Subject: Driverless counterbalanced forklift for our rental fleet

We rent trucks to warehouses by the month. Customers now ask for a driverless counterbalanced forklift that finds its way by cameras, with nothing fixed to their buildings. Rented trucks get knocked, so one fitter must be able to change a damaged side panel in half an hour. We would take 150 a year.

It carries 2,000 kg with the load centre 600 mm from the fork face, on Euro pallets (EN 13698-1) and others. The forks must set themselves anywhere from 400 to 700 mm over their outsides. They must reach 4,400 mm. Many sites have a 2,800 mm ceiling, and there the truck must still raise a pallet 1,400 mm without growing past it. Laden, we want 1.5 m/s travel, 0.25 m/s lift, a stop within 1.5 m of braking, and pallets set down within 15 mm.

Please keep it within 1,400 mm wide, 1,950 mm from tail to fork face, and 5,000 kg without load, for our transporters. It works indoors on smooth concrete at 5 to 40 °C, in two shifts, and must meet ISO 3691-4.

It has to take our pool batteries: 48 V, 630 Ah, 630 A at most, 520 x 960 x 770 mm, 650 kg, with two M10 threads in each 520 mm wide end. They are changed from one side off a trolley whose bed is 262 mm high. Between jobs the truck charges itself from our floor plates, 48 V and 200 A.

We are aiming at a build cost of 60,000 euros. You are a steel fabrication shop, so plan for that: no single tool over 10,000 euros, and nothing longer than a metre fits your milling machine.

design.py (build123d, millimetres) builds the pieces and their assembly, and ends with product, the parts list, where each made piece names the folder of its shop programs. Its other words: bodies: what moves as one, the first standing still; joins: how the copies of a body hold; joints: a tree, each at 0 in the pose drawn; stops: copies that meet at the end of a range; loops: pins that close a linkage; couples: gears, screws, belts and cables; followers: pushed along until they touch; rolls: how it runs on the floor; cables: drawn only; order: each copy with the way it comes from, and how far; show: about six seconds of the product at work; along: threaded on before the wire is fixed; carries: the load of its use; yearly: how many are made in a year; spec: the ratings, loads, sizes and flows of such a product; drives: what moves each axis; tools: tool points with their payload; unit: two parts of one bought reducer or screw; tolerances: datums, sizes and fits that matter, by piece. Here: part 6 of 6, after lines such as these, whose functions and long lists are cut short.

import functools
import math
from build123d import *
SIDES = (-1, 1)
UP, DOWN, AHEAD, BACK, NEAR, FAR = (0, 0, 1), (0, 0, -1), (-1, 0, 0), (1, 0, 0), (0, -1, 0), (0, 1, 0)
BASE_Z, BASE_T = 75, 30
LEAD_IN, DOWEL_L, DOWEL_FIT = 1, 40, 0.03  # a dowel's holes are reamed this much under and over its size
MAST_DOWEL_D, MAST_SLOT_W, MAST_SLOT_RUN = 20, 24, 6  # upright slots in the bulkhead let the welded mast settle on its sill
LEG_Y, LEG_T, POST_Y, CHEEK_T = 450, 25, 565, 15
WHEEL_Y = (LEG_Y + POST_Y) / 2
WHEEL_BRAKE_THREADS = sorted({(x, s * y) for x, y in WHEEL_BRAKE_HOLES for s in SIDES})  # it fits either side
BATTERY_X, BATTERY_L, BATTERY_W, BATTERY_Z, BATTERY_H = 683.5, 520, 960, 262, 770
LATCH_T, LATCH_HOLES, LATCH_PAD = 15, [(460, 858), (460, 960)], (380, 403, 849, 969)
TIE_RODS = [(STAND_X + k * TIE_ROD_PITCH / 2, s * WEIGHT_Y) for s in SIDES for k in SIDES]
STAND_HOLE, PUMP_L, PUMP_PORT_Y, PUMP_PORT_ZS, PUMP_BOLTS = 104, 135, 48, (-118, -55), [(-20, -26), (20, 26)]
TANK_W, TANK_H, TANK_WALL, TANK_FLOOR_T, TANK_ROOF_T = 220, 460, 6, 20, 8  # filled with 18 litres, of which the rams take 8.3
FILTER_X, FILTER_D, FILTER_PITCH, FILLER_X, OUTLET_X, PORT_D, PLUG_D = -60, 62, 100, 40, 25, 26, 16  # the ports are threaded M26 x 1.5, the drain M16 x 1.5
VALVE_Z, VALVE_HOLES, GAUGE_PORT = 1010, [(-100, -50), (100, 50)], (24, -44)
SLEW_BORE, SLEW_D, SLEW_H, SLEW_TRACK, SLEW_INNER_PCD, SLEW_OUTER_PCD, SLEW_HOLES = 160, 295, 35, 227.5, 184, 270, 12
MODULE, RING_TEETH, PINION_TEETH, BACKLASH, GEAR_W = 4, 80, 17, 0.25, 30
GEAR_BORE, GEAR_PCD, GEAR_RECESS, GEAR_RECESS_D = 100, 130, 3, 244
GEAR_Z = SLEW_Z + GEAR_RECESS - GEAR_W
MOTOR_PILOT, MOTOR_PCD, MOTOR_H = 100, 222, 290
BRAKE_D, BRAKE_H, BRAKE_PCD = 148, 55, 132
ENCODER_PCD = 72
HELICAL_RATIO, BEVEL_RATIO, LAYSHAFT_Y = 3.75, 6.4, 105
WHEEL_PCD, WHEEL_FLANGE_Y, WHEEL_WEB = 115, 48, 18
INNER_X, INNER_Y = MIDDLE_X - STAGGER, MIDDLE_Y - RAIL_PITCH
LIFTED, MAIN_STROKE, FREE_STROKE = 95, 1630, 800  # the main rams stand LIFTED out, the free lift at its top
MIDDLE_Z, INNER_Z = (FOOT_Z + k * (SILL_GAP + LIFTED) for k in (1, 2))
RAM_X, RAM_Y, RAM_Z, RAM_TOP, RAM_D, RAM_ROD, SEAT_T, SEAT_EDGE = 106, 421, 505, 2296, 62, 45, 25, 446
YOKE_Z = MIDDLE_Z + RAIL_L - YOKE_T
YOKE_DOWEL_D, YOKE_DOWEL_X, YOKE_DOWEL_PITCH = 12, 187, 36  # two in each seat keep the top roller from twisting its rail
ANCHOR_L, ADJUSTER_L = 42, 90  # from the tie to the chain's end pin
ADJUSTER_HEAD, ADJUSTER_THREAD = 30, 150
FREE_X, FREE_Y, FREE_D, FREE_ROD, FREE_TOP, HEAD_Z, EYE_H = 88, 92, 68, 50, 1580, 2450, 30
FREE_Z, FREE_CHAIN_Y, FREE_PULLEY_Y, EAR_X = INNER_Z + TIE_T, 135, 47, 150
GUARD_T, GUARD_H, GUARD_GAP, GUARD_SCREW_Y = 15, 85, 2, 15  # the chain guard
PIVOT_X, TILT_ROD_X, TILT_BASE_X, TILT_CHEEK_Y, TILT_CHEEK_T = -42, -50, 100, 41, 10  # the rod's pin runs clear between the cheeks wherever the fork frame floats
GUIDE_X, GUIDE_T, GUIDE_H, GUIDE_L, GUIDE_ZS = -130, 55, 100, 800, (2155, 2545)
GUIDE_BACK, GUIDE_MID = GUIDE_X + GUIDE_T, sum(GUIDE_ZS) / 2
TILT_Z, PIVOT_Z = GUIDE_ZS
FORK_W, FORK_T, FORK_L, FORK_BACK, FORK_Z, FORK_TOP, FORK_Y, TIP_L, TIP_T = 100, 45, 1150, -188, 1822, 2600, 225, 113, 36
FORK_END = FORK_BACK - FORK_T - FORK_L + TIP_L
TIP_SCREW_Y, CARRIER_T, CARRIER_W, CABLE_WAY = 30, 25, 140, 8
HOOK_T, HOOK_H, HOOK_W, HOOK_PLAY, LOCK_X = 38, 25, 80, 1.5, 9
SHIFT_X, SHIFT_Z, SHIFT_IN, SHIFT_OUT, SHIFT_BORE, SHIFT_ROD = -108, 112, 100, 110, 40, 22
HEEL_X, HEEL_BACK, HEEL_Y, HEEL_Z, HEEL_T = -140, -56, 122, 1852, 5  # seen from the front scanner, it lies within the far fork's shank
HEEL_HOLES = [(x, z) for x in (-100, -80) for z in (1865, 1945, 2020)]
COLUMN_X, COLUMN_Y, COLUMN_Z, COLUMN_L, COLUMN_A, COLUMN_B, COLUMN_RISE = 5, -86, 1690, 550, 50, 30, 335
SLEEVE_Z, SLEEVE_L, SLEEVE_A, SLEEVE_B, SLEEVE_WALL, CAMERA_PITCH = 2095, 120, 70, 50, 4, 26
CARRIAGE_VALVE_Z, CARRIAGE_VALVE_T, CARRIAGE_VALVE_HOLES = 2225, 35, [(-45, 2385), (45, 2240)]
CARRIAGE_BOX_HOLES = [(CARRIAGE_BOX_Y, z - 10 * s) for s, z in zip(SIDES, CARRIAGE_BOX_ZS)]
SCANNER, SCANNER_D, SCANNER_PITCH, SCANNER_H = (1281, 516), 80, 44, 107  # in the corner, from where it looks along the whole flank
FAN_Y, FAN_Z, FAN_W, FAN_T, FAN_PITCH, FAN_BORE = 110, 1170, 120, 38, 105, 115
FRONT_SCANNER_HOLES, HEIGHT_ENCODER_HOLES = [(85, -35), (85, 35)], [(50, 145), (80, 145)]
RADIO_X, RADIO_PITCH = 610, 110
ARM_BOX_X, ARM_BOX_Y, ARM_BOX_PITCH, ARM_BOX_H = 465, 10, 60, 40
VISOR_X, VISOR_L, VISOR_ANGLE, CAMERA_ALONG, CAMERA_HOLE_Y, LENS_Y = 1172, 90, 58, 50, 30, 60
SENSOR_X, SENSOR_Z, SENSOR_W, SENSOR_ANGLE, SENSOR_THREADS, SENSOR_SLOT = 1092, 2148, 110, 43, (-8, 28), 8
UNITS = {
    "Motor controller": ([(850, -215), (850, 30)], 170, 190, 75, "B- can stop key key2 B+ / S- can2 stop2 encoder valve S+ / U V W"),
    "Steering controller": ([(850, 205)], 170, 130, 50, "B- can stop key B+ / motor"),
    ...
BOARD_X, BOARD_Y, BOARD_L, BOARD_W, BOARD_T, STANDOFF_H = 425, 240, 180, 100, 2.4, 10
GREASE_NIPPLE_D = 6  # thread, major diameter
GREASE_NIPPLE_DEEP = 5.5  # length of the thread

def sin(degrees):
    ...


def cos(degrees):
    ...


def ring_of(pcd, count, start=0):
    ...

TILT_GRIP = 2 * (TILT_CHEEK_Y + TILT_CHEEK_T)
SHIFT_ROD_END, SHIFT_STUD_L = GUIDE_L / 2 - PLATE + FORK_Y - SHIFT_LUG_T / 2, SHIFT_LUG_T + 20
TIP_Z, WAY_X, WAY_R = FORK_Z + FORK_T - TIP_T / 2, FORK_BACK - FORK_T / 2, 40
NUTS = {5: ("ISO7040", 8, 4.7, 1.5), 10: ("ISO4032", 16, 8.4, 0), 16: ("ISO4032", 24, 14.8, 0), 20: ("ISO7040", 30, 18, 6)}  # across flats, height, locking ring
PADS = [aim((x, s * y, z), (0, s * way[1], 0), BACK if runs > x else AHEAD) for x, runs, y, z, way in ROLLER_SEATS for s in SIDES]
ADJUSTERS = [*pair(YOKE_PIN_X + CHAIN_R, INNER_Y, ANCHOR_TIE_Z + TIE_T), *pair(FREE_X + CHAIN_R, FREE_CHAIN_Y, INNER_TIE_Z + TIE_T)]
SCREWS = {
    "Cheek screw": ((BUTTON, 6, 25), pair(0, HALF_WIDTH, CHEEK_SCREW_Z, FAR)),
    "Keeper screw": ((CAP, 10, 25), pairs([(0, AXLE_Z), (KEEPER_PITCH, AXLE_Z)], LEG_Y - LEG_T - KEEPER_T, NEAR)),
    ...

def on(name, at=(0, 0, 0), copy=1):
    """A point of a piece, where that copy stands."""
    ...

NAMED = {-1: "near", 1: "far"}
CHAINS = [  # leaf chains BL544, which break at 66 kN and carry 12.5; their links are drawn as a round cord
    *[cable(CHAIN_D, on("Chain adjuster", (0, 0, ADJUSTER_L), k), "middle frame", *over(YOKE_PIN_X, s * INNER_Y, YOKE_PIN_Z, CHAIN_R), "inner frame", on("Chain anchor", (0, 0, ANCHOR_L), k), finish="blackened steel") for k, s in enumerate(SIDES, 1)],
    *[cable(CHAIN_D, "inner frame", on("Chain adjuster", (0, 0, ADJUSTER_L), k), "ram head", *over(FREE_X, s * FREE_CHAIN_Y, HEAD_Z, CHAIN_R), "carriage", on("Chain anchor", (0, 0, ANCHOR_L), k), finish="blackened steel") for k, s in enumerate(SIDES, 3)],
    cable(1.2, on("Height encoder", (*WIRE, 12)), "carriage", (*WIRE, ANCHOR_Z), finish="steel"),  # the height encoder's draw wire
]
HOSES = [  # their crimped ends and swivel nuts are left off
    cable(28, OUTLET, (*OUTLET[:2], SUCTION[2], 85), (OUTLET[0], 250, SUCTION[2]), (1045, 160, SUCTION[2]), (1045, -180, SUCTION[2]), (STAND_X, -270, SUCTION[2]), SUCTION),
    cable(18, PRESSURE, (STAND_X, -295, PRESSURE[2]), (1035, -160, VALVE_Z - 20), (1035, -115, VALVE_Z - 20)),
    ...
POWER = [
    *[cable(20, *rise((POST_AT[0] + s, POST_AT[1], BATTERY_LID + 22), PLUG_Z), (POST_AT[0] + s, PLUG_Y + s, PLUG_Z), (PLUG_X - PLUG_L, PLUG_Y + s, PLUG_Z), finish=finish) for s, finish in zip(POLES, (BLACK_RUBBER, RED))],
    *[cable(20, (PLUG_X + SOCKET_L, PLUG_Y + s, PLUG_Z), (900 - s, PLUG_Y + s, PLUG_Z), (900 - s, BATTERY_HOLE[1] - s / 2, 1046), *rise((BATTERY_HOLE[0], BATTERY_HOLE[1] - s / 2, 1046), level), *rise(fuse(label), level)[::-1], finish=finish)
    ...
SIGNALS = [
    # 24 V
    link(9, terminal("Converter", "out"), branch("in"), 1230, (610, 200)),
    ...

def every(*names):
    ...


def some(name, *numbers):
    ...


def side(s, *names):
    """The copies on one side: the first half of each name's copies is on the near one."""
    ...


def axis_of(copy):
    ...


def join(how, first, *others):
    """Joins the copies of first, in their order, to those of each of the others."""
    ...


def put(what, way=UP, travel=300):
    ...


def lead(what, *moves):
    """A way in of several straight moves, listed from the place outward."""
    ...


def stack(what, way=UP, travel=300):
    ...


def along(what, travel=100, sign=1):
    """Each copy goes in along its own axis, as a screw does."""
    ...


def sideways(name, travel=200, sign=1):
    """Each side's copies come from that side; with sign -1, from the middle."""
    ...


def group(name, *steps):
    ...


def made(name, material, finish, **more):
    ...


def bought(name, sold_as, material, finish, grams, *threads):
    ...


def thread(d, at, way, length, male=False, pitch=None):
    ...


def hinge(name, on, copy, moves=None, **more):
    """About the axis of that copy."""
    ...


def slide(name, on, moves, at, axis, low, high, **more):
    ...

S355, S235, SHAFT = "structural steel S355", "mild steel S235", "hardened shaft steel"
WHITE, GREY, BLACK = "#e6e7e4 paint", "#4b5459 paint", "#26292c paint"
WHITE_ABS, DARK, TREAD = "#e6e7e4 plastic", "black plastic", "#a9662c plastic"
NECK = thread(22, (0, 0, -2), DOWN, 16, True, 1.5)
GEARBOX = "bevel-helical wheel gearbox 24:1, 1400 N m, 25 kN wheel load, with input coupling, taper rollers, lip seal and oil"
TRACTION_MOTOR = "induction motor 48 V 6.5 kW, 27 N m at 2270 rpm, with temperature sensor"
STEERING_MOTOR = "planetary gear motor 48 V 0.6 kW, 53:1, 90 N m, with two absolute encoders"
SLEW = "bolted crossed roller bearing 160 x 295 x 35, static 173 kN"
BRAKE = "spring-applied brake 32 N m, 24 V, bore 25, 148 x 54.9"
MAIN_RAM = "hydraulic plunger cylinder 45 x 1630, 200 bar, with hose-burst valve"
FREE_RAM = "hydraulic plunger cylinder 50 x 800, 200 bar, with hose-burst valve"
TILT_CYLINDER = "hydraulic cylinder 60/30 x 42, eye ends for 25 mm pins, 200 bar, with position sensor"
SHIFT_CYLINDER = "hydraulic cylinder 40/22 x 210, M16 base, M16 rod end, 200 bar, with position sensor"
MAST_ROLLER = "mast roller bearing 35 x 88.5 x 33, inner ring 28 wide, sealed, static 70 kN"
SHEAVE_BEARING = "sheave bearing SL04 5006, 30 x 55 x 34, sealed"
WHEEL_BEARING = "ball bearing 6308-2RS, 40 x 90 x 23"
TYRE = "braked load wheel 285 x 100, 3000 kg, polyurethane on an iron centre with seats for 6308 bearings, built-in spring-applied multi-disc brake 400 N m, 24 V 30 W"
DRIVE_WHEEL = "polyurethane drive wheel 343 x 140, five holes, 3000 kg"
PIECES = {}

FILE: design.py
for entry in [
    made("Base plate", S355, WHITE, threads=[thread(20, (x, y, BASE_T), DOWN, BASE_T) for x, y in TIE_RODS]),
    *[made(name, S355, WHITE) for name in ("Side frame", "Bulkhead", "Bay wall", "Bay roof", "Cover pillar", "Ledge", "Corner rest", "Wing", "Side post", "Leg cheek", "Axle boss", "Inner leg", "Mast sill", "Apron", "Drive web", "Roller rail", "Battery guide", "Battery stop", "Battery latch", "Rear stay")],
    *[made(name, S235, WHITE) for name in ("Fender", "Rear cover", "Arm floor")],
    *[made(name, S235, BLACK) for name in ("Low counterweight", "Counterweight", "Stand", "Oil tank")],
    made("Tank floor", S235, BLACK, threads=[thread(d, (s * OUTLET_X, 0, 0), UP, TANK_FLOOR_T, pitch=1.5) for s, d in zip(SIDES, (PLUG_D, PORT_D))]),
    made("Tank roof", S235, BLACK, threads=[thread(PORT_D, (FILLER_X, 0, 0), UP, TANK_ROOF_T, pitch=1.5)]),
    *[made(name, S355, GREY) for name in ("Stub pad", "Carriage stop", "Roller stub", "Mounting tie", "Anchor tie", "Tie cheek", "Top tie", "Clamp hanger", "Clamp block", "Clamp post", "Ram seat", "Seat web", "Middle tie", "Yoke seat", "Yoke", "Yoke lug", "Inner foot", "Inner tie", "Inner head", "Switch cam", "Chain guard")],
    *[made(name, S355, GREY) for name in ("Roller plate", "Carriage plate", "Tilt cheek", "Anchor block", "Camera sleeve", "Fork guide", "End plate", "Pivot lug", "Tilt lug", "Box post", "Fork carrier", "Shift lug", "Arm bracket", "Arm beam", "Arm clamp")],
    made("Heel bracket", S235, GREY),
    made("Drive plate", S355, BLACK),
    *[made(name, S235, "zinc steel") for name in ("Axle keeper", "Tilt keeper", "Slew spacer", "Bearing spacer", "Wheel spacer", "Column dog", "Sensor hanger")],
    *[made(name, SHAFT, "ground steel") for name in ("Wheel axle", "Yoke pin", "Head shaft", "Pivot pin", "Tilt pin")],
    *[made(name, "alloy steel 42CrMo4", "blackened steel") for name in ("Ring gear", "Pinion", "Chain sheave")],
    *[made(name, "phosphor bronze", "phosphor bronze") for name in ("Fork slider", "Fork shoe", "Floating slider", "Guiding shoe", "Thrust pad")],
    *[made(name, "acetal (POM)", DARK) for name in ("Hose pulley", "Pulley spacer")],
    made("Sleeve liner", "PA12", DARK),
    *[made(name, "ABS", WHITE_ABS) for name in ("Control cover", "Side cover", "Rear hood", "Arm hood")],
    made("Top cover", "ABS", "#3f4749 plastic"),
    *[made(name, "aluminium 6061-T6", "aluminium") for name in ("Hood post", "Lid bar", "Electrical plate")],
    made("Cover rail", "aluminium 5052-H32", "aluminium"),
    made("Camera column", "aluminium 6061-T6", "black anodised aluminium"),
    made("Output board", "FR4", "green plastic"),
    bought("Battery", "lithium-ion traction battery 48 V 630 Ah, 630 A, in a steel tray, with its protection and thermistors, and a management unit with CAN and a pilot loop", "steel", "#cdd6da paint", 650000,
           *[thread(10, (x - BATTERY_X, s * BATTERY_W / 2, z - BATTERY_Z), (0, -s, 0), 20) for x, z in LATCH_HOLES for s in SIDES]),
    bought("Bay roller", "conveyor roller 50 x 227, axle 12, 160 kg", "steel", "zinc steel", 750),  # its shell turns on its axle; drawn as one
    bought("Battery buffer", "rubber buffer 50 x 20 with a stud M10 x 18", "rubber NR", "black rubber", 75, thread(10, (0, 0, 0), DOWN, 18, True)),
    bought("Latch pad", "self-adhesive rubber strip 120 x 23 x 5, 80 Shore A", "rubber NBR", "black rubber", 17),
    bought("Charging collector", "charging collector for floor plates, two sprung contacts, 48 V 200 A", "PA6", DARK, 1900),
    bought("Pump motor", "induction motor 48 V 14 kW, with speed and temperature sensors and a flange for a group 2 pump", "aluminium", BLACK, 42000, *[thread(10, (x, y, 0), UP, 20) for x, y in PUMP_BOLTS]),
    bought("Gear pump", "gear pump group 2, 16 cm3, 200 bar, tang drive", "aluminium", "aluminium", 3800),
    bought("Tank outlet", "screw-in suction strainer M26 x 1.5 with seal and hose tail", "steel", "zinc steel", 220, thread(PORT_D, (0, 0, 0), DOWN, 16, True, 1.5)),
    bought("Drain plug", "screw plug DIN908 M16x1.5, steel, hexagon socket 8, with seal", "steel", "zinc steel", 24, thread(PLUG_D, (0, 0, 0), DOWN, 12, True, 1.5)),
    bought("Breather cap", "filler and breather cap M26 x 1.5", "PA6", DARK, 50, thread(PORT_D, (0, 0, 0), DOWN, 12, True, 1.5)),
    bought("Return filter", "tank-top return filter 60 l/min, 25 micron, with seal, cartridge and drop tube", "aluminium", "aluminium", 900),
    bought("Pressure sensor", "two-channel pressure sensor 250 bar, 24 V, M14 x 1.5", "stainless steel", "steel", 120, thread(14, (0, 0, 0), DOWN, 12, True, 1.5)),
    bought("Valve block", "lift valve block 24 V, 40 l/min: relief 200 bar, check valve, proportional lowering valve, and a diverter to lift or carriage", "aluminium", "aluminium", 7200, thread(14, (*GAUGE_PORT, 70), DOWN, 14, pitch=1.5)),
    bought("Wheel hub", TYRE, "cast iron", BLACK, 12600),
    bought("Wheel brake", TYRE, "steel", BLACK, 5800, *[thread(10, (x, y, LEG_Y - WHEEL_Y), UP, 18) for x, y in WHEEL_BRAKE_THREADS]),
    bought("Wheel brake discs", TYRE, "steel", "black linings", 1500),
    bought("Wheel shim", "shim ring DIN 988 40 x 50 x 1", "steel", "steel", 5.5),
    bought("Tyre tread", TYRE, "polyurethane", TREAD, 2900),
    bought("Wheel inner ring", WHEEL_BEARING, "bearing steel", "ground steel", 290),
    bought("Wheel outer ring", WHEEL_BEARING, "bearing steel", "ground steel", 340),
    bought("Slew inner ring", SLEW, "bearing steel", "ground steel", 5000, *[thread(10, (x, y, SLEW_H), DOWN, SLEW_H) for x, y in ring_of(SLEW_INNER_PCD, SLEW_HOLES)]),
    bought("Slew outer ring", SLEW, "bearing steel", "ground steel", 6400),
    bought("Steering motor", STEERING_MOTOR, "aluminium", BLACK, 8500),
    bought("Steering shaft", STEERING_MOTOR, "steel", "steel", 1300),
    bought("Gearbox housing", GEARBOX, "cast iron", BLACK, 34000, *[thread(12, (x, y, GEAR_Z), DOWN, 22) for x, y in ring_of(GEAR_PCD, 6)]),
    bought("Gearbox input", GEARBOX, "steel", "steel", 1700),
    bought("Gearbox layshaft", GEARBOX, "steel", "steel", 3100),
    bought("Gearbox output", GEARBOX, "steel", "steel", 8200, *[thread(12, (x, y, WHEEL_FLANGE_Y), UP, 22) for x, y in ring_of(WHEEL_PCD, 5)]),
    bought("Drive wheel centre", DRIVE_WHEEL, "cast iron", BLACK, 17000),
    bought("Drive wheel tread", DRIVE_WHEEL, "polyurethane", TREAD, 5600),
    bought("Traction stator", TRACTION_MOTOR, "aluminium", BLACK, 29000, *[thread(6, (x, y, MOTOR_H), DOWN, 15) for x, y in ring_of(BRAKE_PCD, 3)]),
    bought("Traction rotor", TRACTION_MOTOR, "steel", "steel", 13000),
    bought("Brake body", BRAKE, S235, "zinc steel", 3785, *[thread(4, (x, y, BRAKE_H), DOWN, 12) for x, y in ring_of(ENCODER_PCD, 2, 90)]),
    bought("Brake disc", BRAKE, "steel", "black linings", 415),
    bought("Motor encoder", "safety encoder 58 with a second output, hollow shaft 12, 24 V", "aluminium", "aluminium", 250),
    bought("Mast rail", "mast profile 124 x 76, hot-rolled and drawn in 18MnNb6, tracks 89 +0.3, cut to 2080", "steel", GREY, 58100),
    bought("Thrust shim", "shim ring DIN 988 20 x 28 x 1", "steel", "steel", 2.4),
    bought("Fork", "forged fork 100 x 45 x 1150 to order, 1,250 kg at 600 mm, hooks for an ISO 2328 class 2 carrier at a special drop of 346, with an open groove for its tip sensor's lead", "alloy steel 42CrMo4", BLACK, 63000,
           thread(16, (FORK_BACK + LOCK_X, FORK_TOP, 0), NEAR, HOOK_H), *[thread(8, (FORK_END, TIP_Z, s * TIP_SCREW_Y), BACK, 18) for s in SIDES]),
    bought("Grease nipple", "grease nipple M6, DIN 71412 A, straight", "zinc steel", "zinc steel", 3.1, thread(GREASE_NIPPLE_D, (0, 0, -GREASE_NIPPLE_DEEP), UP, GREASE_NIPPLE_DEEP, True)),
    bought("Roller inner ring", MAST_ROLLER, "bearing steel", "ground steel", 260),
    bought("Mast roller", MAST_ROLLER, "bearing steel", "ground steel", 1040),
    bought("Sheave inner ring", SHEAVE_BEARING, "bearing steel", "ground steel", 170),
    bought("Sheave outer ring", SHEAVE_BEARING, "bearing steel", "ground steel", 190),
    bought("Main ram barrel", MAIN_RAM, "steel", GREY, 14000),
    bought("Main ram rod", MAIN_RAM, "steel", "chrome", 22500, thread(16, (0, 0, YOKE_Z - RAM_Z), DOWN, 36)),
    bought("Free ram barrel", FREE_RAM, "steel", GREY, 12500, thread(12, (0, 0, 0), UP, 25)),
    bought("Free ram rod", FREE_RAM, "steel", "chrome", 15500, thread(8, (0, 0, HEAD_Z - FREE_Z + EYE_H), DOWN, 15), *[thread(6, (0, s * GUARD_SCREW_Y, HEAD_Z - FREE_Z + EYE_H), DOWN, 12) for s in SIDES]),
    bought("Tilt barrel", TILT_CYLINDER, "steel", BLACK, 2100),
    bought("Tilt rod", TILT_CYLINDER, "steel", "chrome", 1100),
    bought("Shift barrel", SHIFT_CYLINDER, "steel", BLACK, 2800, thread(16, (0, 0, 0), UP, 26)),
    bought("Shift rod", SHIFT_CYLINDER, "steel", "chrome", 1600, thread(16, (0, 0, SHIFT_ROD_END), UP, SHIFT_STUD_L, True)),
    bought("Chain anchor", "anchor bolt M16 for leaf chain BL544", "steel", "blackened steel", 190, thread(16, (0, 0, 0), DOWN, 36, True)),
    bought("Chain adjuster", "long anchor bolt M16 x 150 for leaf chain BL544", "steel", "blackened steel", 320, thread(16, (0, 0, ADJUSTER_L - ADJUSTER_HEAD), DOWN, ADJUSTER_THREAD, True)),
    bought("Yoke dowel", f"hardened dowel pin {YOKE_DOWEL_D} m6 x {DOWEL_L}, steel, ISO 8734", "hardened steel, 60 HRC", "ground steel", 35.5),
    bought("Eye bolt", "eye bolt DIN580 M16, 700 kg, steel C15E, zinc-plated", "forged steel C15E", "#b3202a paint", 273, thread(16, (0, 0, 0), DOWN, 27, True)),
    bought("Hose clamp", "twin hose clamp with rubber inserts for 12 to 14 mm hoses", "PP", "#1f4f7a plastic", 100),
    bought("Twin clamp", "split twin clamp DIN 3015-3 with rubber inserts for 10 to 14 mm hoses", "PP", "#2f7a48 plastic", 25),
    bought("Pivot bush", "wrapped composite bush 25 x 28 x 25", "bronze", "bronze", 23),
    bought("Carriage valve", "solenoid valve bank 24 V, three 4/3 sections with load-holding valves, 200 bar, with its CAN node", "aluminium", BLACK, 2600, *[thread(8, (y, z, 0), UP, 20) for y, z in CARRIAGE_VALVE_HOLES],
           *[thread(4, (y, z, CARRIAGE_VALVE_T), DOWN, 12) for y, z in CARRIAGE_BOX_HOLES]),
    bought("Carriage box", "passive distribution box 24 V, M12 sockets, that passes two safety channels, CAN and Ethernet through", "PBT", DARK, 130),
    bought("Pallet camera", "3D pallet camera 24 V 10 W", "aluminium", GREY, 600),
    bought("Load sensor", "laser load sensor 24 V 2 W", "PBT", DARK, 220, *[thread(4, (x, HEEL_Y + HEEL_T, z), FAR, 10) for x, z in HEEL_HOLES]),
    bought("Junction box", "sensor distribution box 24 V, M12 sockets", "PBT", DARK, 160),
    bought("Level sensor", "inclinometer 24 V, CAN", "PBT", "#6d767b plastic", 60),
    bought("Height switch", "inductive safety switch 26 x 26 x 62, flush, side face, 24 V, 8 mm range, two channels", "PBT", "#6d767b plastic", 80),
    bought("Fork tip", "fork-tip photocell 24 V 1 W in its housing", "aluminium", "#c9a90f paint", 700),
    bought("Stop collar", "yellow collar 60 for a 22 mm stop button", "PA6", "#f2c200 plastic", 15),
    bought("Stop button", "emergency stop button 22 mm, 40 mm head, twist release", "PA6", "#d01818 plastic", 45, NECK),
    bought("Service socket", "panel socket 22 mm with cap, for the hand control and Ethernet", "PA6", "#4a4d50 plastic", 20, NECK),
    bought("Reset button", "industrial push button 22 mm, momentary, red", "PA6", "#d01818 plastic", 20, NECK),
    bought("Start button", "industrial push button 22 mm, momentary, white, lit 24 V", "PA6", "white plastic", 20, NECK),
    bought("Key switch", "panel key switch 22 mm, 2 positions", "zinc", "chrome", 36, NECK),
    bought("Twin button", "twin push button 22 mm, on and off", "PA6", "#12793f plastic", 28, NECK),
    bought("Sounder", "panel sounder 22 mm, 24 V 2 W", "PA6", "#454b50 plastic", 60, NECK),
    bought("Ring nut", "ring nut M22 x 1.5", "PA6", DARK, 3, thread(22, (0, 0, 0), DOWN, 8, False, 1.5)),
    bought("Grommet", "open grommet 40 x 33 for 3 mm sheet", "rubber EPDM", "black rubber", 7),
    bought("Roof grommet", "open grommet 50 x 43 for 10 mm plate", "rubber EPDM", "black rubber", 12),
    bought("Wall grommet", "open grommet 50 x 43 for 20 mm plate", "rubber EPDM", "black rubber", 19),
    bought("Slot grommet", "oval grommet 140 x 50 for 20 mm plate", "rubber EPDM", "black rubber", 42),
    *[bought(name, "wide washer 6.4 x 20 x 1.6", "steel", "zinc steel", 3.5) for name in ("Cover washer", "Rail washer")],
    bought("Reflector", "self-adhesive amber reflector 44 x 30", "acrylic", "#f2cf3a plastic", 5),
    bought("Arm light", "LED signal strip 270, 24 V 3 W", "PC", "white plastic", 12),
    bought("Rear light", "LED signal strip 200, 24 V 2 W", "PC", "white plastic", 9),
    bought("Rear scanner", "safety laser scanner 24 V 4 W, 275 degrees", "aluminium", BLACK, 700, *[thread(6, (s * SCANNER_PITCH / 2, 0, 0), DOWN, 12) for s in SIDES]),
    bought("Front scanner", "safety laser scanner 24 V 7 W, 275 degrees, 9 m field", "aluminium", "#f2c200 paint", 1150, *[thread(6, (x, y, 0), DOWN, 14) for x, y in FRONT_SCANNER_HOLES]),
    bought("Height encoder", "draw-wire encoder 6 m, 24 V, CAN", "aluminium", "aluminium", 1100, *[thread(6, (x, y, 0), DOWN, 14) for x, y in HEIGHT_ENCODER_HOLES]),
    bought("Leg photocell", "photocell 24 V 1 W", "PBT", "#e8761c plastic", 45),
    bought("Sensor head", "curtain laser scanner 24 V 7 W, 275 degrees", "aluminium", BLACK, 1300, *[thread(5, (x, s * SENSOR_W / 2, 0), (0, -s, 0), 12) for x in SENSOR_THREADS for s in SIDES]),
    bought("Navigation camera", "stereo navigation camera 24 V 5 W", "aluminium", BLACK, 380, *[thread(5, (s * CAMERA_HOLE_Y, 0, 0), DOWN, 12) for s in SIDES]),
    bought("Aerial", "rod aerial 2.4 and 5 GHz, M10 foot", "PA6", DARK, 35, thread(10, (0, 0, 0), UP, 16, True)),
    bought("Radio", "wireless router 24 V 8 W, with Ethernet switch and switched 24 V outputs for 50 W", "aluminium", "grey paint", 550, *[thread(5, (s * RADIO_PITCH / 2, 0, 0), UP, 12) for s in SIDES]),
    bought("Arm box", "passive distribution box 24 V, M12 sockets, that passes two safety channels and Ethernet through", "PBT", DARK, 220, *[thread(5, (0, s * ARM_BOX_PITCH / 2, 0), UP, 12) for s in SIDES]),
    bought("Spot lamp", "blue spot warning lamp 24 V 6 W", "aluminium", BLACK, 480, thread(8, (0, 0, 0), DOWN, 20)),
    bought("Fan", "fan 120 x 38, 24 V 7 W, 200 m3/h, with guard", "PBT", DARK, 290, *[thread(4, (i * FAN_PITCH / 2, k * FAN_PITCH / 2, 0), DOWN, 12) for i in SIDES for k in SIDES]),
    bought("Motor controller", "AC motor controller 48 V 450 A, CAN, with a key input that pre-charges it, encoder input, safe torque off and a proportional valve driver", "aluminium", BLACK, 3400),
    bought("Steering controller", "steering controller 48 V 50 A, CAN, with a key input that pre-charges it, safe torque off and its fuse", "aluminium", BLACK, 1100),
    bought("Main fuse", "fuse block 48 V 640 A with fuses 355 A, 250 A, 200 A and 30 A, and a minus bar", "PBT", DARK, 950),
    bought("Main contactor", "contactor 48 V 400 A with mirror contact, coil 24 V 12 W", "PBT", DARK, 1300),
    bought("Battery plug", "battery plug with grip and four pilot contacts, and its socket, DIN 640 A", "PA6", DARK, 1500),  # the two halves are drawn as one
    bought("Fuse box", "fuse box 24 V 30 A with nine blade fuses, 1 A to 10 A", "PBT", DARK, 260),
    bought("Terminal block", "terminal box 24 V with keyed sockets, for power, CAN and Ethernet", "PBT", "#6d767b plastic", 240),
    bought("Key relay", "self-holding main relay 48 V 30 A for a key switch and on and off buttons, with off delay and a fused 5 A key output", "PBT", DARK, 240),
    bought("Converter", "DC converter 48 V to 24 V, 600 W", "aluminium", "aluminium", 1400),
    bought("Computer", "fanless vehicle computer 24 V 45 W, with two CAN ports", "aluminium", "#5a6066 paint", 1900),
    bought("Safety controller", "safety PLC 24 V 8 W, with two two-channel 8 A relay outputs", "PC", "#f2c200 plastic", 850),
    bought("Network switch", "Ethernet switch 24 V 6 W", "aluminium", "#2458a6 paint", 450),
    bought("Standoff", "hexagon standoff M3 x 10, male-female, brass", "brass", "brass", 2, thread(3, (0, 0, 0), DOWN, 6, True), thread(3, (0, 0, STANDOFF_H), DOWN, 7)),
    *[bought(name, "shaft circlip DIN 471 25 x 1.2, groove 23.9 x 1.3", "spring steel", "blackened steel", 1.8) for name in ("Pinion clip", "Pivot clip")],
    *[bought(name, "shaft circlip DIN 471 30 x 1.5, groove 28.6 x 1.6", "spring steel", "blackened steel", 3.2) for name in ("Yoke clip", "Head clip")],
    {name: {"bought": f"ISO7089 M{d}"} for name, d in (("Tie washer", 20), ("Mast washer", 20), ("Shift washer", 16), ("Ram shim", 8))},
    {name: {"bought": f"{NUTS[d][0]} M{d}"} for name, d in (("Tie nut", 20), ("Adjuster nut", 16), ("Shift nut", 16), ("Aerial nut", 10), ("Hanger nut", 5))},
    {name: {"bought": f"ISO2338 {d}x{DOWEL_L}"} for name, d in (("Mast dowel", MAST_DOWEL_D), ("Drive dowel", 10), ("Slider dowel", 10), ("Ear dowel", 10), ("Cover peg", 10))},
    {name: {"bought": f"{standard} M{d}x{length}"} for name, ((standard, d, length), _) in SCREWS.items()},  # all but those of covers and electrics go in with thread locker
]:
    PIECES |= entry

OUTER_RAILS, MIDDLE_RAILS, INNER_RAILS = (some("Mast rail", k, k + 1) for k in (1, 3, 5))
ROLLER_BODIES = ["chassis"] * 2 + ["middle frame"] * 4 + ["inner frame"] * 2 + ["carriage"] * 4
YOKE_SET, PIVOT_SET, TILT_SET = (some("Pin set screw", *numbers) for numbers in (range(1, 5), range(5, 9), (9, 10)))
INNER_CLAMPS, INNER_BLOCKS = (3, 4, 6, 7, 8, 9), some("Clamp block", 2, 3)
SLIDES = {-1: every("Floating slider", "Guiding shoe"), 1: every("Fork slider", "Fork shoe")}
HEEL = {-1: [], 1: every("Heel bracket", "Load sensor", "Heel screw")}
SHEAVE_BODIES = ["middle frame"] * 2 + ["ram head"] * 2


def rollers(body):
    return [k + 1 for k, owner in enumerate(ROLLER_BODIES) if owner == body]


def pads(body):
    return [k for k in rollers(body) if k <= len(PADS)]


def adjusters(*numbers):
    return some("Chain adjuster", *numbers) + some("Adjuster nut", *numbers, *[k + len(ADJUSTERS) for k in numbers])


def axles(body):
    return some("Stub pad", *pads(body)) + [copy for name in ("Roller stub", "Roller inner ring", "Thrust shim", "Thrust pad", "Thrust screw") for copy in some(name, *rollers(body))]


BODIES = {
    "chassis": ["Base plate-1"],
    **{f"{NAMED[s]} load wheel": side(s, "Wheel hub", "Tyre tread", "Wheel brake discs", "Wheel outer ring") for s in SIDES},
    "steering head": every("Gearbox housing", "Ring gear", "Slew outer ring", "Gear screw", "Outer ring screw"),
    "drive wheel": every("Gearbox output", "Drive wheel centre", "Drive wheel tread", "Wheel screw"),
    "layshaft": every("Gearbox layshaft"),
    "traction rotor": every("Traction rotor", "Gearbox input", "Brake disc"),
    "steering pinion": every("Steering shaft", "Pinion", "Pinion clip"),
    "middle frame": [*MIDDLE_RAILS, *axles("middle frame"), *some("Sheave inner ring", 1, 2), *YOKE_SET, *every("Middle tie", "Yoke seat", "Yoke dowel", "Yoke", "Yoke lug", "Yoke pin", "Yoke clip", "Yoke screw", "Eye bolt", "Main ram rod")],
    "inner frame": [*INNER_RAILS, *axles("inner frame"), *INNER_BLOCKS, *some("Twin clamp", *INNER_CLAMPS), *some("Twin clamp screw", *INNER_CLAMPS), *some("Chain anchor", 1, 2), *adjusters(3, 4), *every("Clamp post", "Carriage stop", "Inner foot", "Inner tie", "Inner head", "Switch cam", "Free ram barrel", "Foot screw", "Ear dowel")],
    "ram head": [*some("Sheave inner ring", 3, 4), *every("Free ram rod", "Head shaft", "Head clip", "Head set screw", "Pulley spacer", "Chain guard", "Guard screw")],
    "carriage": [*axles("carriage"), *some("Chain anchor", 3, 4), *every("Roller plate", "Carriage plate", "Tilt cheek", "Anchor block", "Pivot bush", "Tilt pin", "Tilt keeper", "Tilt keeper screw", "Carriage valve", "Manifold screw", "Carriage box", "Carriage box screw", "Camera sleeve", "Sleeve liner", "Height switch", "Switch screw")],
    "fork frame": PIVOT_SET + TILT_SET + every("Fork guide", "End plate", "Pivot lug", "Tilt lug", "Pivot pin", "Pivot clip", "Box post", "Junction box", "Box screw", "Level sensor", "Level screw", "Shift barrel", "Shift washer", "Shift screw"),
    "tilt barrel": every("Tilt barrel"),
    "tilt rod": every("Tilt rod"),
    **{f"{NAMED[s]} fork": side(s, "Fork", "Fork tip", "Tip screw", "Fork lock screw", "Fork carrier", "Slider dowel", "Slider screw", "Grease nipple", "Shift lug", "Shift rod", "Shift nut") + SLIDES[s] + HEEL[s] for s in SIDES},
    "camera": every("Camera column", "Pallet camera", "Column dog", "Dog screw", "Camera screw"),
    **{f"sheave {k}": [f"Chain sheave-{k}", f"Sheave outer ring-{k}"] for k in range(1, 5)},
    **{f"pulley {k}": [f"Hose pulley-{k}"] for k in range(1, 5)},
    **{f"roller {k}": [f"Mast roller-{k}"] for k in range(1, 13)},
}

JOINS = [  # the welds are MAG fillets
    *join("weld", "Base plate", "Side frame", "Bulkhead", "Bay wall", "Drive web", "Roller rail", "Wing"),
    *join("weld", "Side frame", "Bulkhead", "Bay wall", "Bay roof", "Ledge", "Corner rest", "Wing"),  # the wings' seams lie on the inner side, clear of the covers
    *join("weld", "Bay wall", "Drive web", "Bay roof", ["Battery guide-2"]),
    *join("weld", ["Battery guide-1"], "Side frame"),
    *join("weld", "Battery stop", ["Side frame-2"]),
    *join("weld", "Bay roof", "Bulkhead", "Cover pillar"),
    *join("weld", "Inner leg", "Bulkhead", "Wing", "Mast sill", "Apron"),
    *join("weld", "Mast sill", "Bulkhead", "Apron"),
    *join("weld", "Side post", "Wing", "Fender", "Leg cheek", "Axle boss"),
    *join("weld", "Oil tank", "Tank floor", "Tank roof"),
    *join("weld", "Stub pad", some("Roller stub", *range(1, 9)), OUTER_RAILS + MIDDLE_RAILS + MIDDLE_RAILS + INNER_RAILS),
    *join("weld", OUTER_RAILS, ["Mounting tie-1"], ["Mounting tie-2"], "Anchor tie", "Tie cheek", "Seat web", "Ram seat"),
    *join("weld", "Clamp block", OUTER_RAILS[:1] + INNER_RAILS),
    *join("weld", "Inner foot", "Clamp post"),
    *join("weld", "Tie cheek", "Top tie"),
    *join("weld", "Anchor tie", "Clamp hanger"),
    *join("weld", "Ram seat", "Seat web"),
    *join("weld", MIDDLE_RAILS, "Middle tie", "Yoke seat"),
    *join("weld", "Yoke", "Yoke lug"),
    *join("weld", INNER_RAILS, "Inner foot", "Inner tie", "Inner head", "Carriage stop"),
    *join("weld", "Switch cam", INNER_RAILS[1:]),
    *join("weld", "Carriage plate", "Roller plate", "Tilt cheek", "Anchor block", "Camera sleeve"),
    *join("weld", "Roller plate", "Anchor block", some("Roller stub", 9, 10), some("Roller stub", 11, 12)),
    *join("weld", ["Fork guide-1"], "End plate", "Tilt lug"),
    *join("weld", ["Fork guide-2"], "End plate", "Pivot lug", "Box post"),
    *join("weld", "Fork carrier", "Shift lug"),
    *join("weld", ["Fork carrier-2"], "Heel bracket"),
    *join("weld", "Arm beam", "Arm bracket"),
    *join("press", "Wheel hub", "Wheel outer ring"),  # 0.03 tight, an N7 seat
    *join("press", "Roller stub", "Roller inner ring"),
    *join("press", "Chain sheave", "Sheave outer ring"),
    *join("press", "Roller plate", "Pivot bush"),
    *join("press", "Drive web", "Drive dowel"),
    *join("press", "Mounting tie", "Mast dowel"),
    *join("press", "Yoke seat", "Yoke dowel"),
    *join("press", "Inner tie", "Ear dowel"),
    *join("press", "Fork carrier", "Slider dowel"),
    *join("press", "Ledge", "Cover peg"),
    *join("snap", "Steering shaft", "Pinion clip"),  # this circlip and the next three are spread with pliers, not pushed on
    *join("snap", "Yoke pin", "Yoke clip"),
    *join("snap", "Head shaft", "Head clip"),
    *join("snap", "Pivot pin", "Pivot clip"),
    *join("snap", "Arm floor", "Grommet"),
    *join("snap", "Bay roof", "Roof grommet"),
    *join("snap", "Bulkhead", "Slot grommet", ["Wall grommet-1"]),
    *join("snap", "Apron", every("Wall grommet")[1:]),
    *join("glue", "Top cover", "Lid bar"),  # elastic polyurethane, 1 mm thick, as the ABS grows with heat; drawn touching
    *join("glue", ["Control cover-1", "Side cover-1"], "Cover rail"),  # elastic polyurethane, 1 mm thick, as the ABS grows with heat; drawn touching
    *join("glue", "Battery latch", "Latch pad"),
    *join("glue", "Camera sleeve", "Sleeve liner"),
    *join("glue", "Arm hood", "Hood post", "Arm light"),
    *join("glue", "Rear hood", "Rear light"),
    *join("glue", "Fender", "Reflector"),
    *join("rests", "Bay roller", some("Roller rail", 1, 3), ["Roller rail-2"]),
    *join("rests", "Battery", "Bay roller"),
]

MAIN_RANGE, FREE_RANGE = (-LIFTED, MAIN_STROKE - LIFTED), (-FREE_STROKE, 0)
JOINTS = [
    {**hinge("steering", "chassis", "Ring gear-1", "steering head"), "range": [-90, 90]},
    hinge("traction", "steering head", "Drive wheel centre-1", "drive wheel"),
    hinge("layshaft", "steering head", "Gearbox layshaft-1"),
    hinge("traction rotor", "chassis", "Traction rotor-1"),
    hinge("steering pinion", "chassis", "Pinion-1"),
    *[hinge(f"{NAMED[s]} load wheel", "chassis", *side(s, "Wheel hub")) for s in SIDES],
    slide("main lift", "chassis", "middle frame", (RAM_X, 0, YOKE_Z), UP, *MAIN_RANGE),
    slide("inner stage", "middle frame", "inner frame", (INNER_X, 0, INNER_Z), UP, *MAIN_RANGE),
    slide("free lift", "inner frame", "ram head", (FREE_X, 0, HEAD_Z), UP, *FREE_RANGE),
    slide("carriage", "inner frame", "carriage", (INNER_X, 0, GUIDE_MID), UP, -2 * FREE_STROKE, 0),
    {"name": "tilt", "type": "hinge", "on": "carriage", "moves": "fork frame", "at": [PIVOT_X, 0, PIVOT_Z], "axis": list(FAR), "range": [-2, 4]},
    hinge("tilt barrel", "carriage", "Tilt pin-1"),
    slide("tilt rod", "tilt barrel", "tilt rod", (TILT_ROD_X, 0, TILT_Z), AHEAD, -14, 28),
    *[slide(f"{NAMED[s]} fork", "fork frame", f"{NAMED[s]} fork", (GUIDE_X, s * FORK_Y, GUIDE_MID), (0, s, 0), -SHIFT_IN, SHIFT_OUT) for s in SIDES],
    slide("camera", "carriage", "camera", (COLUMN_X, COLUMN_Y, SLEEVE_Z), UP, 0, COLUMN_RISE),
    *[hinge(f"sheave {k + 1}", body, f"Chain sheave-{k + 1}") for k, body in enumerate(SHEAVE_BODIES)],
    *[hinge(f"pulley {k + 1}", body, f"Hose pulley-{k + 1}") for k, body in enumerate(SHEAVE_BODIES)],
    *[hinge(f"roller {k + 1}", body, f"Mast roller-{k + 1}") for k, body in enumerate(ROLLER_BODIES)],
]


def press_rollers(body):
    numbers = rollers(body)
    return [*[step for k in numbers for step in put([f"Roller inner ring-{k}", f"Mast roller-{k}"], axis_of(f"Mast roller-{k}"), 40)],
            *[step for name in ("Thrust shim", "Thrust pad", "Thrust screw") for step in along(some(name, *numbers), 30)]]


def fit_rollers(body):
    """A stub is welded into its pad from behind, and the pad into its rail, with the frame in a jig."""
    welded = [step for k in pads(body) for step in (*group(f"pad {k}", put([f"Stub pad-{k}"]), along([f"Roller stub-{k}"], 40)), *put([f"@pad {k}"], axis_of(f"Stub pad-{k}"), 40))]
    return welded + press_rollers(body)


def fit_adjusters(*numbers):
    bolts, upper, lower = (adjusters(*numbers)[k:k + 2] for k in (0, 2, 4))
    return [*along(upper, 30), *along(bolts, 160), *along(lower, 40)]


def sheave(k):
    return group(f"sheave {k}", put([f"Chain sheave-{k}"]), put([f"Sheave inner ring-{k}", f"Sheave outer ring-{k}"], FAR, 50))


def load_wheel(s):
    inner, outer, ends = side(s, "Wheel inner ring"), side(s, "Wheel outer ring"), side(s, "Wheel spacer", "Wheel shim")
    return group(f"{NAMED[s]} wheel", put(side(s, "Wheel hub", "Tyre tread", "Wheel brake", "Wheel brake discs")), put([inner[0], outer[0]], (0, -s, 0), 50),
                 put(side(s, "Bearing spacer"), (0, s, 0), 100), put([inner[1], outer[1]], (0, s, 0), 50), *[along([copy], 30) for copy in ends])


def fork(s):
    bracket, sensor = (put("Heel bracket", NEAR, 100), put("Load sensor", FAR, 100) + along("Heel screw")) if HEEL[s] else ([], [])
    return group(f"{NAMED[s]} fork", put(side(s, "Fork carrier")), put(side(s, "Shift lug"), BACK, 100), bracket, along(side(s, "Slider dowel"), 50), put(SLIDES[s], BACK, 100), along(side(s, "Slider screw"), 60),
                 along(side(s, "Grease nipple"), 20), sensor, put(side(s, "Fork"), (0, s, 0), 150), along(side(s, "Fork lock screw"), 50), put(side(s, "Fork tip"), AHEAD, 100), along(side(s, "Tip screw"), 150))


def cover(s, name, heads, nuts):
    return group(f"{NAMED[s]} cover", put(name), put(side(s, "Cover rail"), (0, -s, 0), 100), along(side(s, "Stop collar"), 50), along(side(s, "Stop button") + heads, 50), along(some("Ring nut", *nuts), 100, -1))


ORDER = [
    # The chassis is welded and painted.
    *put("Base plate"), *put("Bay wall"), *put("Drive web"), *put("Bulkhead"), *put("Roller rail"), *sideways("Side frame"), *put("Battery guide", UP, 1100), *put("Battery stop", FAR, 50), *put("Bay roof", UP, 400), *put("Cover pillar"),
    *sideways("Ledge"), *put("Corner rest", BACK, 100), *put("Wing", AHEAD, 100), *put("Inner leg", AHEAD), *put("Mast sill", AHEAD), *put("Apron", AHEAD), *put("Side post", AHEAD, 400), *put("Fender", AHEAD, 400), *sideways("Leg cheek", 50), *sideways("Axle boss", 50), *along("Cheek screw"),
    *along(every("Cover peg", "Drive dowel", "Battery buffer"), 50), *put("Charging collector", DOWN, 50), *along("Collector screw", 50),
    *along(every("Roof grommet", "Wall grommet", "Slot grommet"), 40), *put("Battery plug", DOWN, 50), *along("Socket screw", 70),
    # Wheels and low sensors.
    *[step for s in SIDES for step in (*load_wheel(s), *put([f"@{NAMED[s]} wheel"], DOWN, 300))],
    *along("Wheel axle", 200), *along("Wheel brake screw"), *sideways("Axle keeper", 50, -1), *along("Keeper screw"),
    *sideways("Leg photocell", 50, -1), *along("Photocell screw"), *put("Front scanner", AHEAD, 200), *put("Height encoder", DOWN, 200), *along("Sill screw"), *along("Reflector", 30), *put("Rear scanner", BACK, 250), *along("Scanner screw"),
    # The drive unit is built aside and lowered onto its webs.
    *group("drive", put(every("Gearbox housing", "Gearbox input", "Gearbox layshaft", "Gearbox output")), put(every("Drive wheel centre", "Drive wheel tread"), NEAR, 200), along("Wheel screw", 150),
           put("Ring gear", UP, 100), along("Gear screw"), put(every("Slew inner ring", "Slew outer ring"), UP, 100), along("Outer ring screw"), put("Slew spacer", UP, 50),
           put("Drive plate", UP, 100), along("Inner ring screw"),
           group("steering drive", put(every("Steering motor", "Steering shaft")), put("Pinion", DOWN, 40), put("Pinion clip", DOWN, 20)), put(["@steering drive"], UP, 150), along("Steering screw", 50),
           put(every("Traction stator", "Traction rotor"), UP, 120), along("Motor screw", 50), put(every("Brake body", "Brake disc"), UP, 100), along("Brake screw"), put("Motor encoder", UP, 50), along("Encoder screw")),
    *put(["@drive"], UP, 1400), *along("Drive screw"),
    # Counterweight and oil supply.
    *along("Tie rod", 800), *[step for s in SIDES for step in stack(side(s, "Low counterweight", "Counterweight"), UP, 1300)], *put(["Stand-1"], UP, 600),
    *group("tank", put("Tank floor"), put("Oil tank"), put("Tank roof"), along(every("Tank outlet", "Drain plug", "Breather cap"), 150), along("Return filter", 450), along("Filter screw"), put(["Stand-2"], DOWN, 50), along("Tank screw", 30)),
    *put(["@tank"], UP, 600),
    *[step for name in ("Tie washer", "Tie nut") for s in SIDES for step in lead(side(s, name), (0, 0, 45), (0, -s * 150, 0))],
    *group("pump", put("Pump motor"), put("Gear pump", DOWN, 50), along("Pump bolt", 170)), *put(["@pump"], UP, 550), *along("Pump screw", 50),
    *put("Valve block", BACK, 600), *along("Valve screw", 120), *along("Pressure sensor", 30), *put("Rear stay", BACK, 600), *[step for s in SIDES for step in lead(side(s, "Stay screw"), (-100, 0, 0), (0, s * 400, 0))],
    # The mast frames are welded, and slid into each other from the foot.
    *group("mast", put(OUTER_RAILS), put("Mounting tie", BACK), put(["Clamp block-1"], BACK), put("Anchor tie", BACK), sideways("Tie cheek"), put("Top tie", BACK), put("Clamp hanger", DOWN), sideways("Ram seat"), sideways("Seat web"),
           fit_rollers("chassis"), along("Mast dowel", 50),
           group("middle", put(MIDDLE_RAILS), put("Middle tie", BACK), put("Yoke seat", BACK), fit_rollers("middle frame"), along("Yoke dowel", 50)), put(["@middle"], DOWN, 2300),
           group("inner", put(INNER_RAILS), put("Inner foot", BACK), put("Inner tie", BACK), put("Inner head", BACK), put(INNER_BLOCKS, BACK), put("Clamp post", BACK), put("Switch cam", AHEAD), put("Carriage stop", UP, 50), fit_rollers("inner frame"),
                 along(some("Chain anchor", 1, 2)), fit_adjusters(3, 4), along(some("Twin clamp", *INNER_CLAMPS), 50), along(some("Twin clamp screw", *INNER_CLAMPS), 40),
                 group("free rams", put(["Free ram barrel-1", "Free ram rod-1"]), put(["Head shaft-1"], FAR, 350), put(["Hose pulley-3"], FAR, 250), put("Pulley spacer", FAR, 250), put(["Hose pulley-4"], FAR, 200),
                       put(["Free ram barrel-2", "Free ram rod-2"], FAR, 150), sheave(3), put(["@sheave 3"], NEAR, 60), sheave(4), put(["@sheave 4"], FAR, 60), along("Head clip", 20), along("Head set screw", 30), put("Chain guard", UP, 50), along("Guard screw", 80)),
                 put(["@free rams"], AHEAD, 300), along("Foot screw"), along("Ear dowel", 50)),
           put(["@inner"], DOWN, 2400),
           along("Ram shim", 20), [step for s in SIDES for step in lead(side(s, "Main ram barrel", "Main ram rod"), (0, 0, 30), (0, s * 150, 0))], along("Ram set screw"), along("Ram screw", 50), fit_adjusters(1, 2),
           group("yoke", put("Yoke"), put("Yoke lug", DOWN), sheave(1), put(["@sheave 1"], DOWN, 150), sheave(2), put(["@sheave 2"], DOWN, 150), put(some("Hose pulley", 1, 2), DOWN, 150), sideways("Yoke pin", 150), along("Yoke clip", 10), along(YOKE_SET, 40), along("Eye bolt")),
           put(["@yoke"], UP, 400), along("Yoke screw"), sideways("Hose clamp", 100), along("Clamp screw", 80), along(some("Twin clamp", 1, 2, 5), 30), along(some("Twin clamp screw", 1, 2, 5), 40),

           group("carriage", put("Carriage plate"), put("Tilt cheek", BACK), put("Camera sleeve", BACK), put("Anchor block", BACK), sideways("Roller plate"), along(some("Roller stub", *rollers("carriage"))), along("Pivot bush", 40), press_rollers("carriage"), along("Sleeve liner", 40),
                 along(some("Chain anchor", 3, 4), 60), put("Carriage valve", BACK), along("Manifold screw"), put("Carriage box", BACK, 100), along("Carriage box screw"), along("Height switch", 50), along("Switch screw"),
                 group("fork frame", put("Fork guide"), put("End plate", BACK), put("Pivot lug", BACK), put("Tilt lug", BACK), put("Box post"),
                       put(every("Tilt barrel", "Tilt rod"), BACK), put(["Pivot pin-3"], FAR, 100), along(some("Pivot clip", 5, 6), 10), along(TILT_SET, 40),
                       [step for s in SIDES for step in put(side(s, "Shift barrel", "Shift rod"), AHEAD, 100)], along("Shift washer", 20, -1), along("Shift screw"),
                       along("Junction box"), along("Box screw"), put("Level sensor", NEAR, 50), along("Level screw")),
                 put(["@fork frame"], AHEAD, 300), along(some("Pivot pin", 1, 2), 100), along(some("Pivot clip", 1, 2, 3, 4), 10), along(PIVOT_SET, 40), lead("Tilt pin", (0, TILT_GRIP + 2, 0), (150, 0, 0)), lead("Tilt keeper", (0, 10, 0), (150, 0, 0)), along("Tilt keeper screw", 30),
                 put("Camera column", DOWN, 600), along("Column dog", 30), along("Dog screw", 50), put("Pallet camera", DOWN, 50), along("Camera screw")),
           put(["@carriage"], DOWN, 2500)),
    *put(["@mast"], AHEAD, 500),
    *[step for name in ("Mast washer", "Mast screw") for step in (*lead(some(name, 1), (250, 0, 0), (0, -400, 0)), *lead(some(name, 2), (250, 0, 0), (0, 400, 0)), *lead(some(name, 3, 4), (70, 0, 0), (0, 0, 300)))],
    *[step for s in SIDES for step in (*fork(s), *put([f"@{NAMED[s]} fork"], (0, s, 0), 300))], *along("Shift nut", 40),
    # The sensor arm.
    *group("arm", put("Arm beam"), sideways("Arm bracket", 50), put("Spot lamp", DOWN, 50), along("Lamp screw"), put("Arm floor", UP, 100), put("Grommet", UP, 30), put("Arm clamp", UP, 80), along("Arm screw"), put("Sensor hanger", DOWN, 100), along("Hanger screw"), along("Hanger nut", 30),
           put("Sensor head", DOWN, 150), along("Sensor screw"), put("Navigation camera", (cos(VISOR_ANGLE), 0, -sin(VISOR_ANGLE)), 100), along("Visor screw"), put("Aerial", DOWN, 50), along("Aerial nut", 30), put(every("Radio", "Arm box"), UP, 100), along(every("Radio screw", "Arm box screw")),
           group("hood", put("Arm hood"), put("Hood post", DOWN, 250), along("Arm light", 20)), put(["@hood"], UP, 250), along("Post screw")),
    *put(["@arm"], BACK, 300), *along("Bracket screw"),
    # Electrics, covers and battery.
    *group("electrics", put("Electrical plate"), put(every(*UNITS), UP, 100), along("Unit screw", 120), along("Standoff", 30), put("Output board", UP, 30), along("Board screw", 30)),
    *put(["@electrics"], UP, 500), *along("Plate screw"),
    *cover(-1, "Control cover", every("Service socket", "Reset button", "Key switch", "Twin button", "Start button", "Sounder"), (1, 2, *range(5, 12))), *lead(["@near cover"], (0, 0, 25), (0, -150, 0)),
    *cover(1, "Side cover", [], (3, 4)), *lead(["@far cover"], (0, 0, 25), (0, 150, 0)), *along("Rail washer", 20), *along("Rail screw", 50),
    *put("Bay roller", UP, 100), *put("Battery", NEAR, 1150),
    *group("latch", put("Battery latch"), put("Latch pad", NEAR, 20)), *lead(["@latch"], (40, 0, 0), (0, -200, 0)), *along("Latch screw", 150),
    *put("Rear hood", BACK, 300), *group("rear cover", put("Rear cover"), put("Fan", AHEAD, 50), along("Fan screw", 20)), *put(["@rear cover"], BACK, 300), *along("Rear screw"), *along("Rear light", 20),
    *group("lid", put("Top cover"), put("Lid bar", DOWN, 100)), *put(["@lid"], UP, 150), *along("Cover washer", 20), *along("Lid screw"), *along("Hood screw"),
]

product = {
    "name": "Driverless counterbalanced forklift, 2,000 kg",
    "yearly": 150,
    "pieces": PIECES,
    "bodies": BODIES,
    "joins": JOINS,
    "joints": JOINTS,
    "tolerances": {"together": [["Yoke", "Yoke seat"]]},  # their dowel holes are reamed with the yoke screwed to the welded frame
    "stops": [
        *[{"joint": joint, "at": at, "between": [f"{ram} rod-1", f"{ram} barrel-1"]} for joint, ram, ends in (("main lift", "Main ram", MAIN_RANGE), ("free lift", "Free ram", FREE_RANGE)) for at in ends],
        *[{"joint": f"{NAMED[s]} fork", "at": at, "between": side(s, "Shift rod", "Shift barrel")} for s in SIDES for at in (-SHIFT_IN, SHIFT_OUT)],
        {"joint": "camera", "at": 0, "between": ["Column dog-2", "Sleeve liner-2"]},
        {"joint": "camera", "at": COLUMN_RISE, "between": ["Column dog-1", "Sleeve liner-1"]},
    ],
    "loops": [{"between": ["tilt rod", "fork frame"], "at": [TILT_ROD_X, 0, TILT_Z], "axis": list(FAR)}],
    "couples": [
        {"follows": "steering pinion", "drive": "steering", "ratio": -RING_TEETH / PINION_TEETH, "between": ["Pinion-1", "Ring gear-1"]},
        {"follows": "layshaft", "drive": "traction", "ratio": BEVEL_RATIO, "between": ["Gearbox layshaft-1", "Gearbox output-1"], "unit": True},
        {"follows": "traction rotor", "drive": "layshaft", "ratio": -HELICAL_RATIO, "between": ["Gearbox input-1", "Gearbox layshaft-1"], "unit": True},
        {"follows": "inner stage", "drive": "main lift", "ratio": 1, "cable": True},  # this pull and the next are by pairs of leaf chains
        {"follows": "carriage", "drive": "free lift", "ratio": 2, "cable": True},
    ],
    "followers": [{"joint": "camera", "between": ["Column dog-1", "Mast sill-1"], "toward": -1}],
    # The cylinders are rated at 180 bar, and the relief valve opens at 200.
    "drives": [
        {"joint": "traction", "by": ["Traction stator-1", "Traction rotor-1"], "rated": 600, "peak": 1400, "speed": 568, "brake": True, "with": "steering"},
        {"joint": "steering", "by": ["Steering motor-1", "Steering shaft-1"], "rated": 420, "peak": 840, "speed": 70},
        {"joint": "main lift", "by": ["Main ram barrel-1", "Main ram rod-1"], "rated": 57000, "peak": 63500, "speed": 150, "brake": True},
        {"joint": "free lift", "by": ["Free ram barrel-1", "Free ram rod-1"], "rated": 70500, "peak": 78500, "speed": 150, "brake": True},
        {"joint": "tilt", "by": ["Tilt barrel-1", "Tilt rod-1"], "rated": 19800, "peak": 22000, "speed": 2, "brake": True},
        *[{"joint": f"{NAMED[s]} fork", "by": side(s, "Shift barrel", "Shift rod"), "rated": 15800, "peak": 17500, "speed": 50} for s in SIDES],
    ],
    "tools": [{"on": side(s, "Fork")[0], "at": [FORK_BACK - FORK_T - 600, s * FORK_Y, FORK_Z + FORK_T], "payload_kg": 1000} for s in SIDES],  # 2,000 kg on the two
    "rolls": {"along": list(BACK), "wheels": [["traction", "Drive wheel tread-1"], *[[f"{NAMED[s]} load wheel", *side(s, "Tyre tread")] for s in SIDES]], "driven_by": "traction"},
    "carries": [{"on": side(s, "Fork"), "newtons": 9810} for s in SIDES],
    "cables": CHAINS + HOSES + POWER + SIGNALS,
    "order": ORDER,
    "show": [
        {"move": {"free lift": -FREE_STROKE, "main lift": -LIFTED}, "seconds": 1.4},
        {"move": {"near fork": 80, "far fork": 80, "steering": 45}, "seconds": 0.6},
        {"move": {"near fork": 0, "far fork": 0, "steering": 0}, "seconds": 0.6},
        {"move": {"traction": -240}, "seconds": 0.8},
        {"move": {"free lift": 0, "tilt": 3}, "seconds": 1.2},
        {"move": {"main lift": 1000}, "seconds": 1.2},
        {"move": {"tilt": 0, "traction": -400}, "seconds": 0.6},
    ],
    "spec": {
        "grams": 4200000,
        "volts": 48,
        "flows": [{"of": "oil", "bar": 0, "in": list(on("Return filter", (0, -40, 30))), "out": list(on("Tank outlet", (0, 0, 17))), "bore": 10}],
    },
}
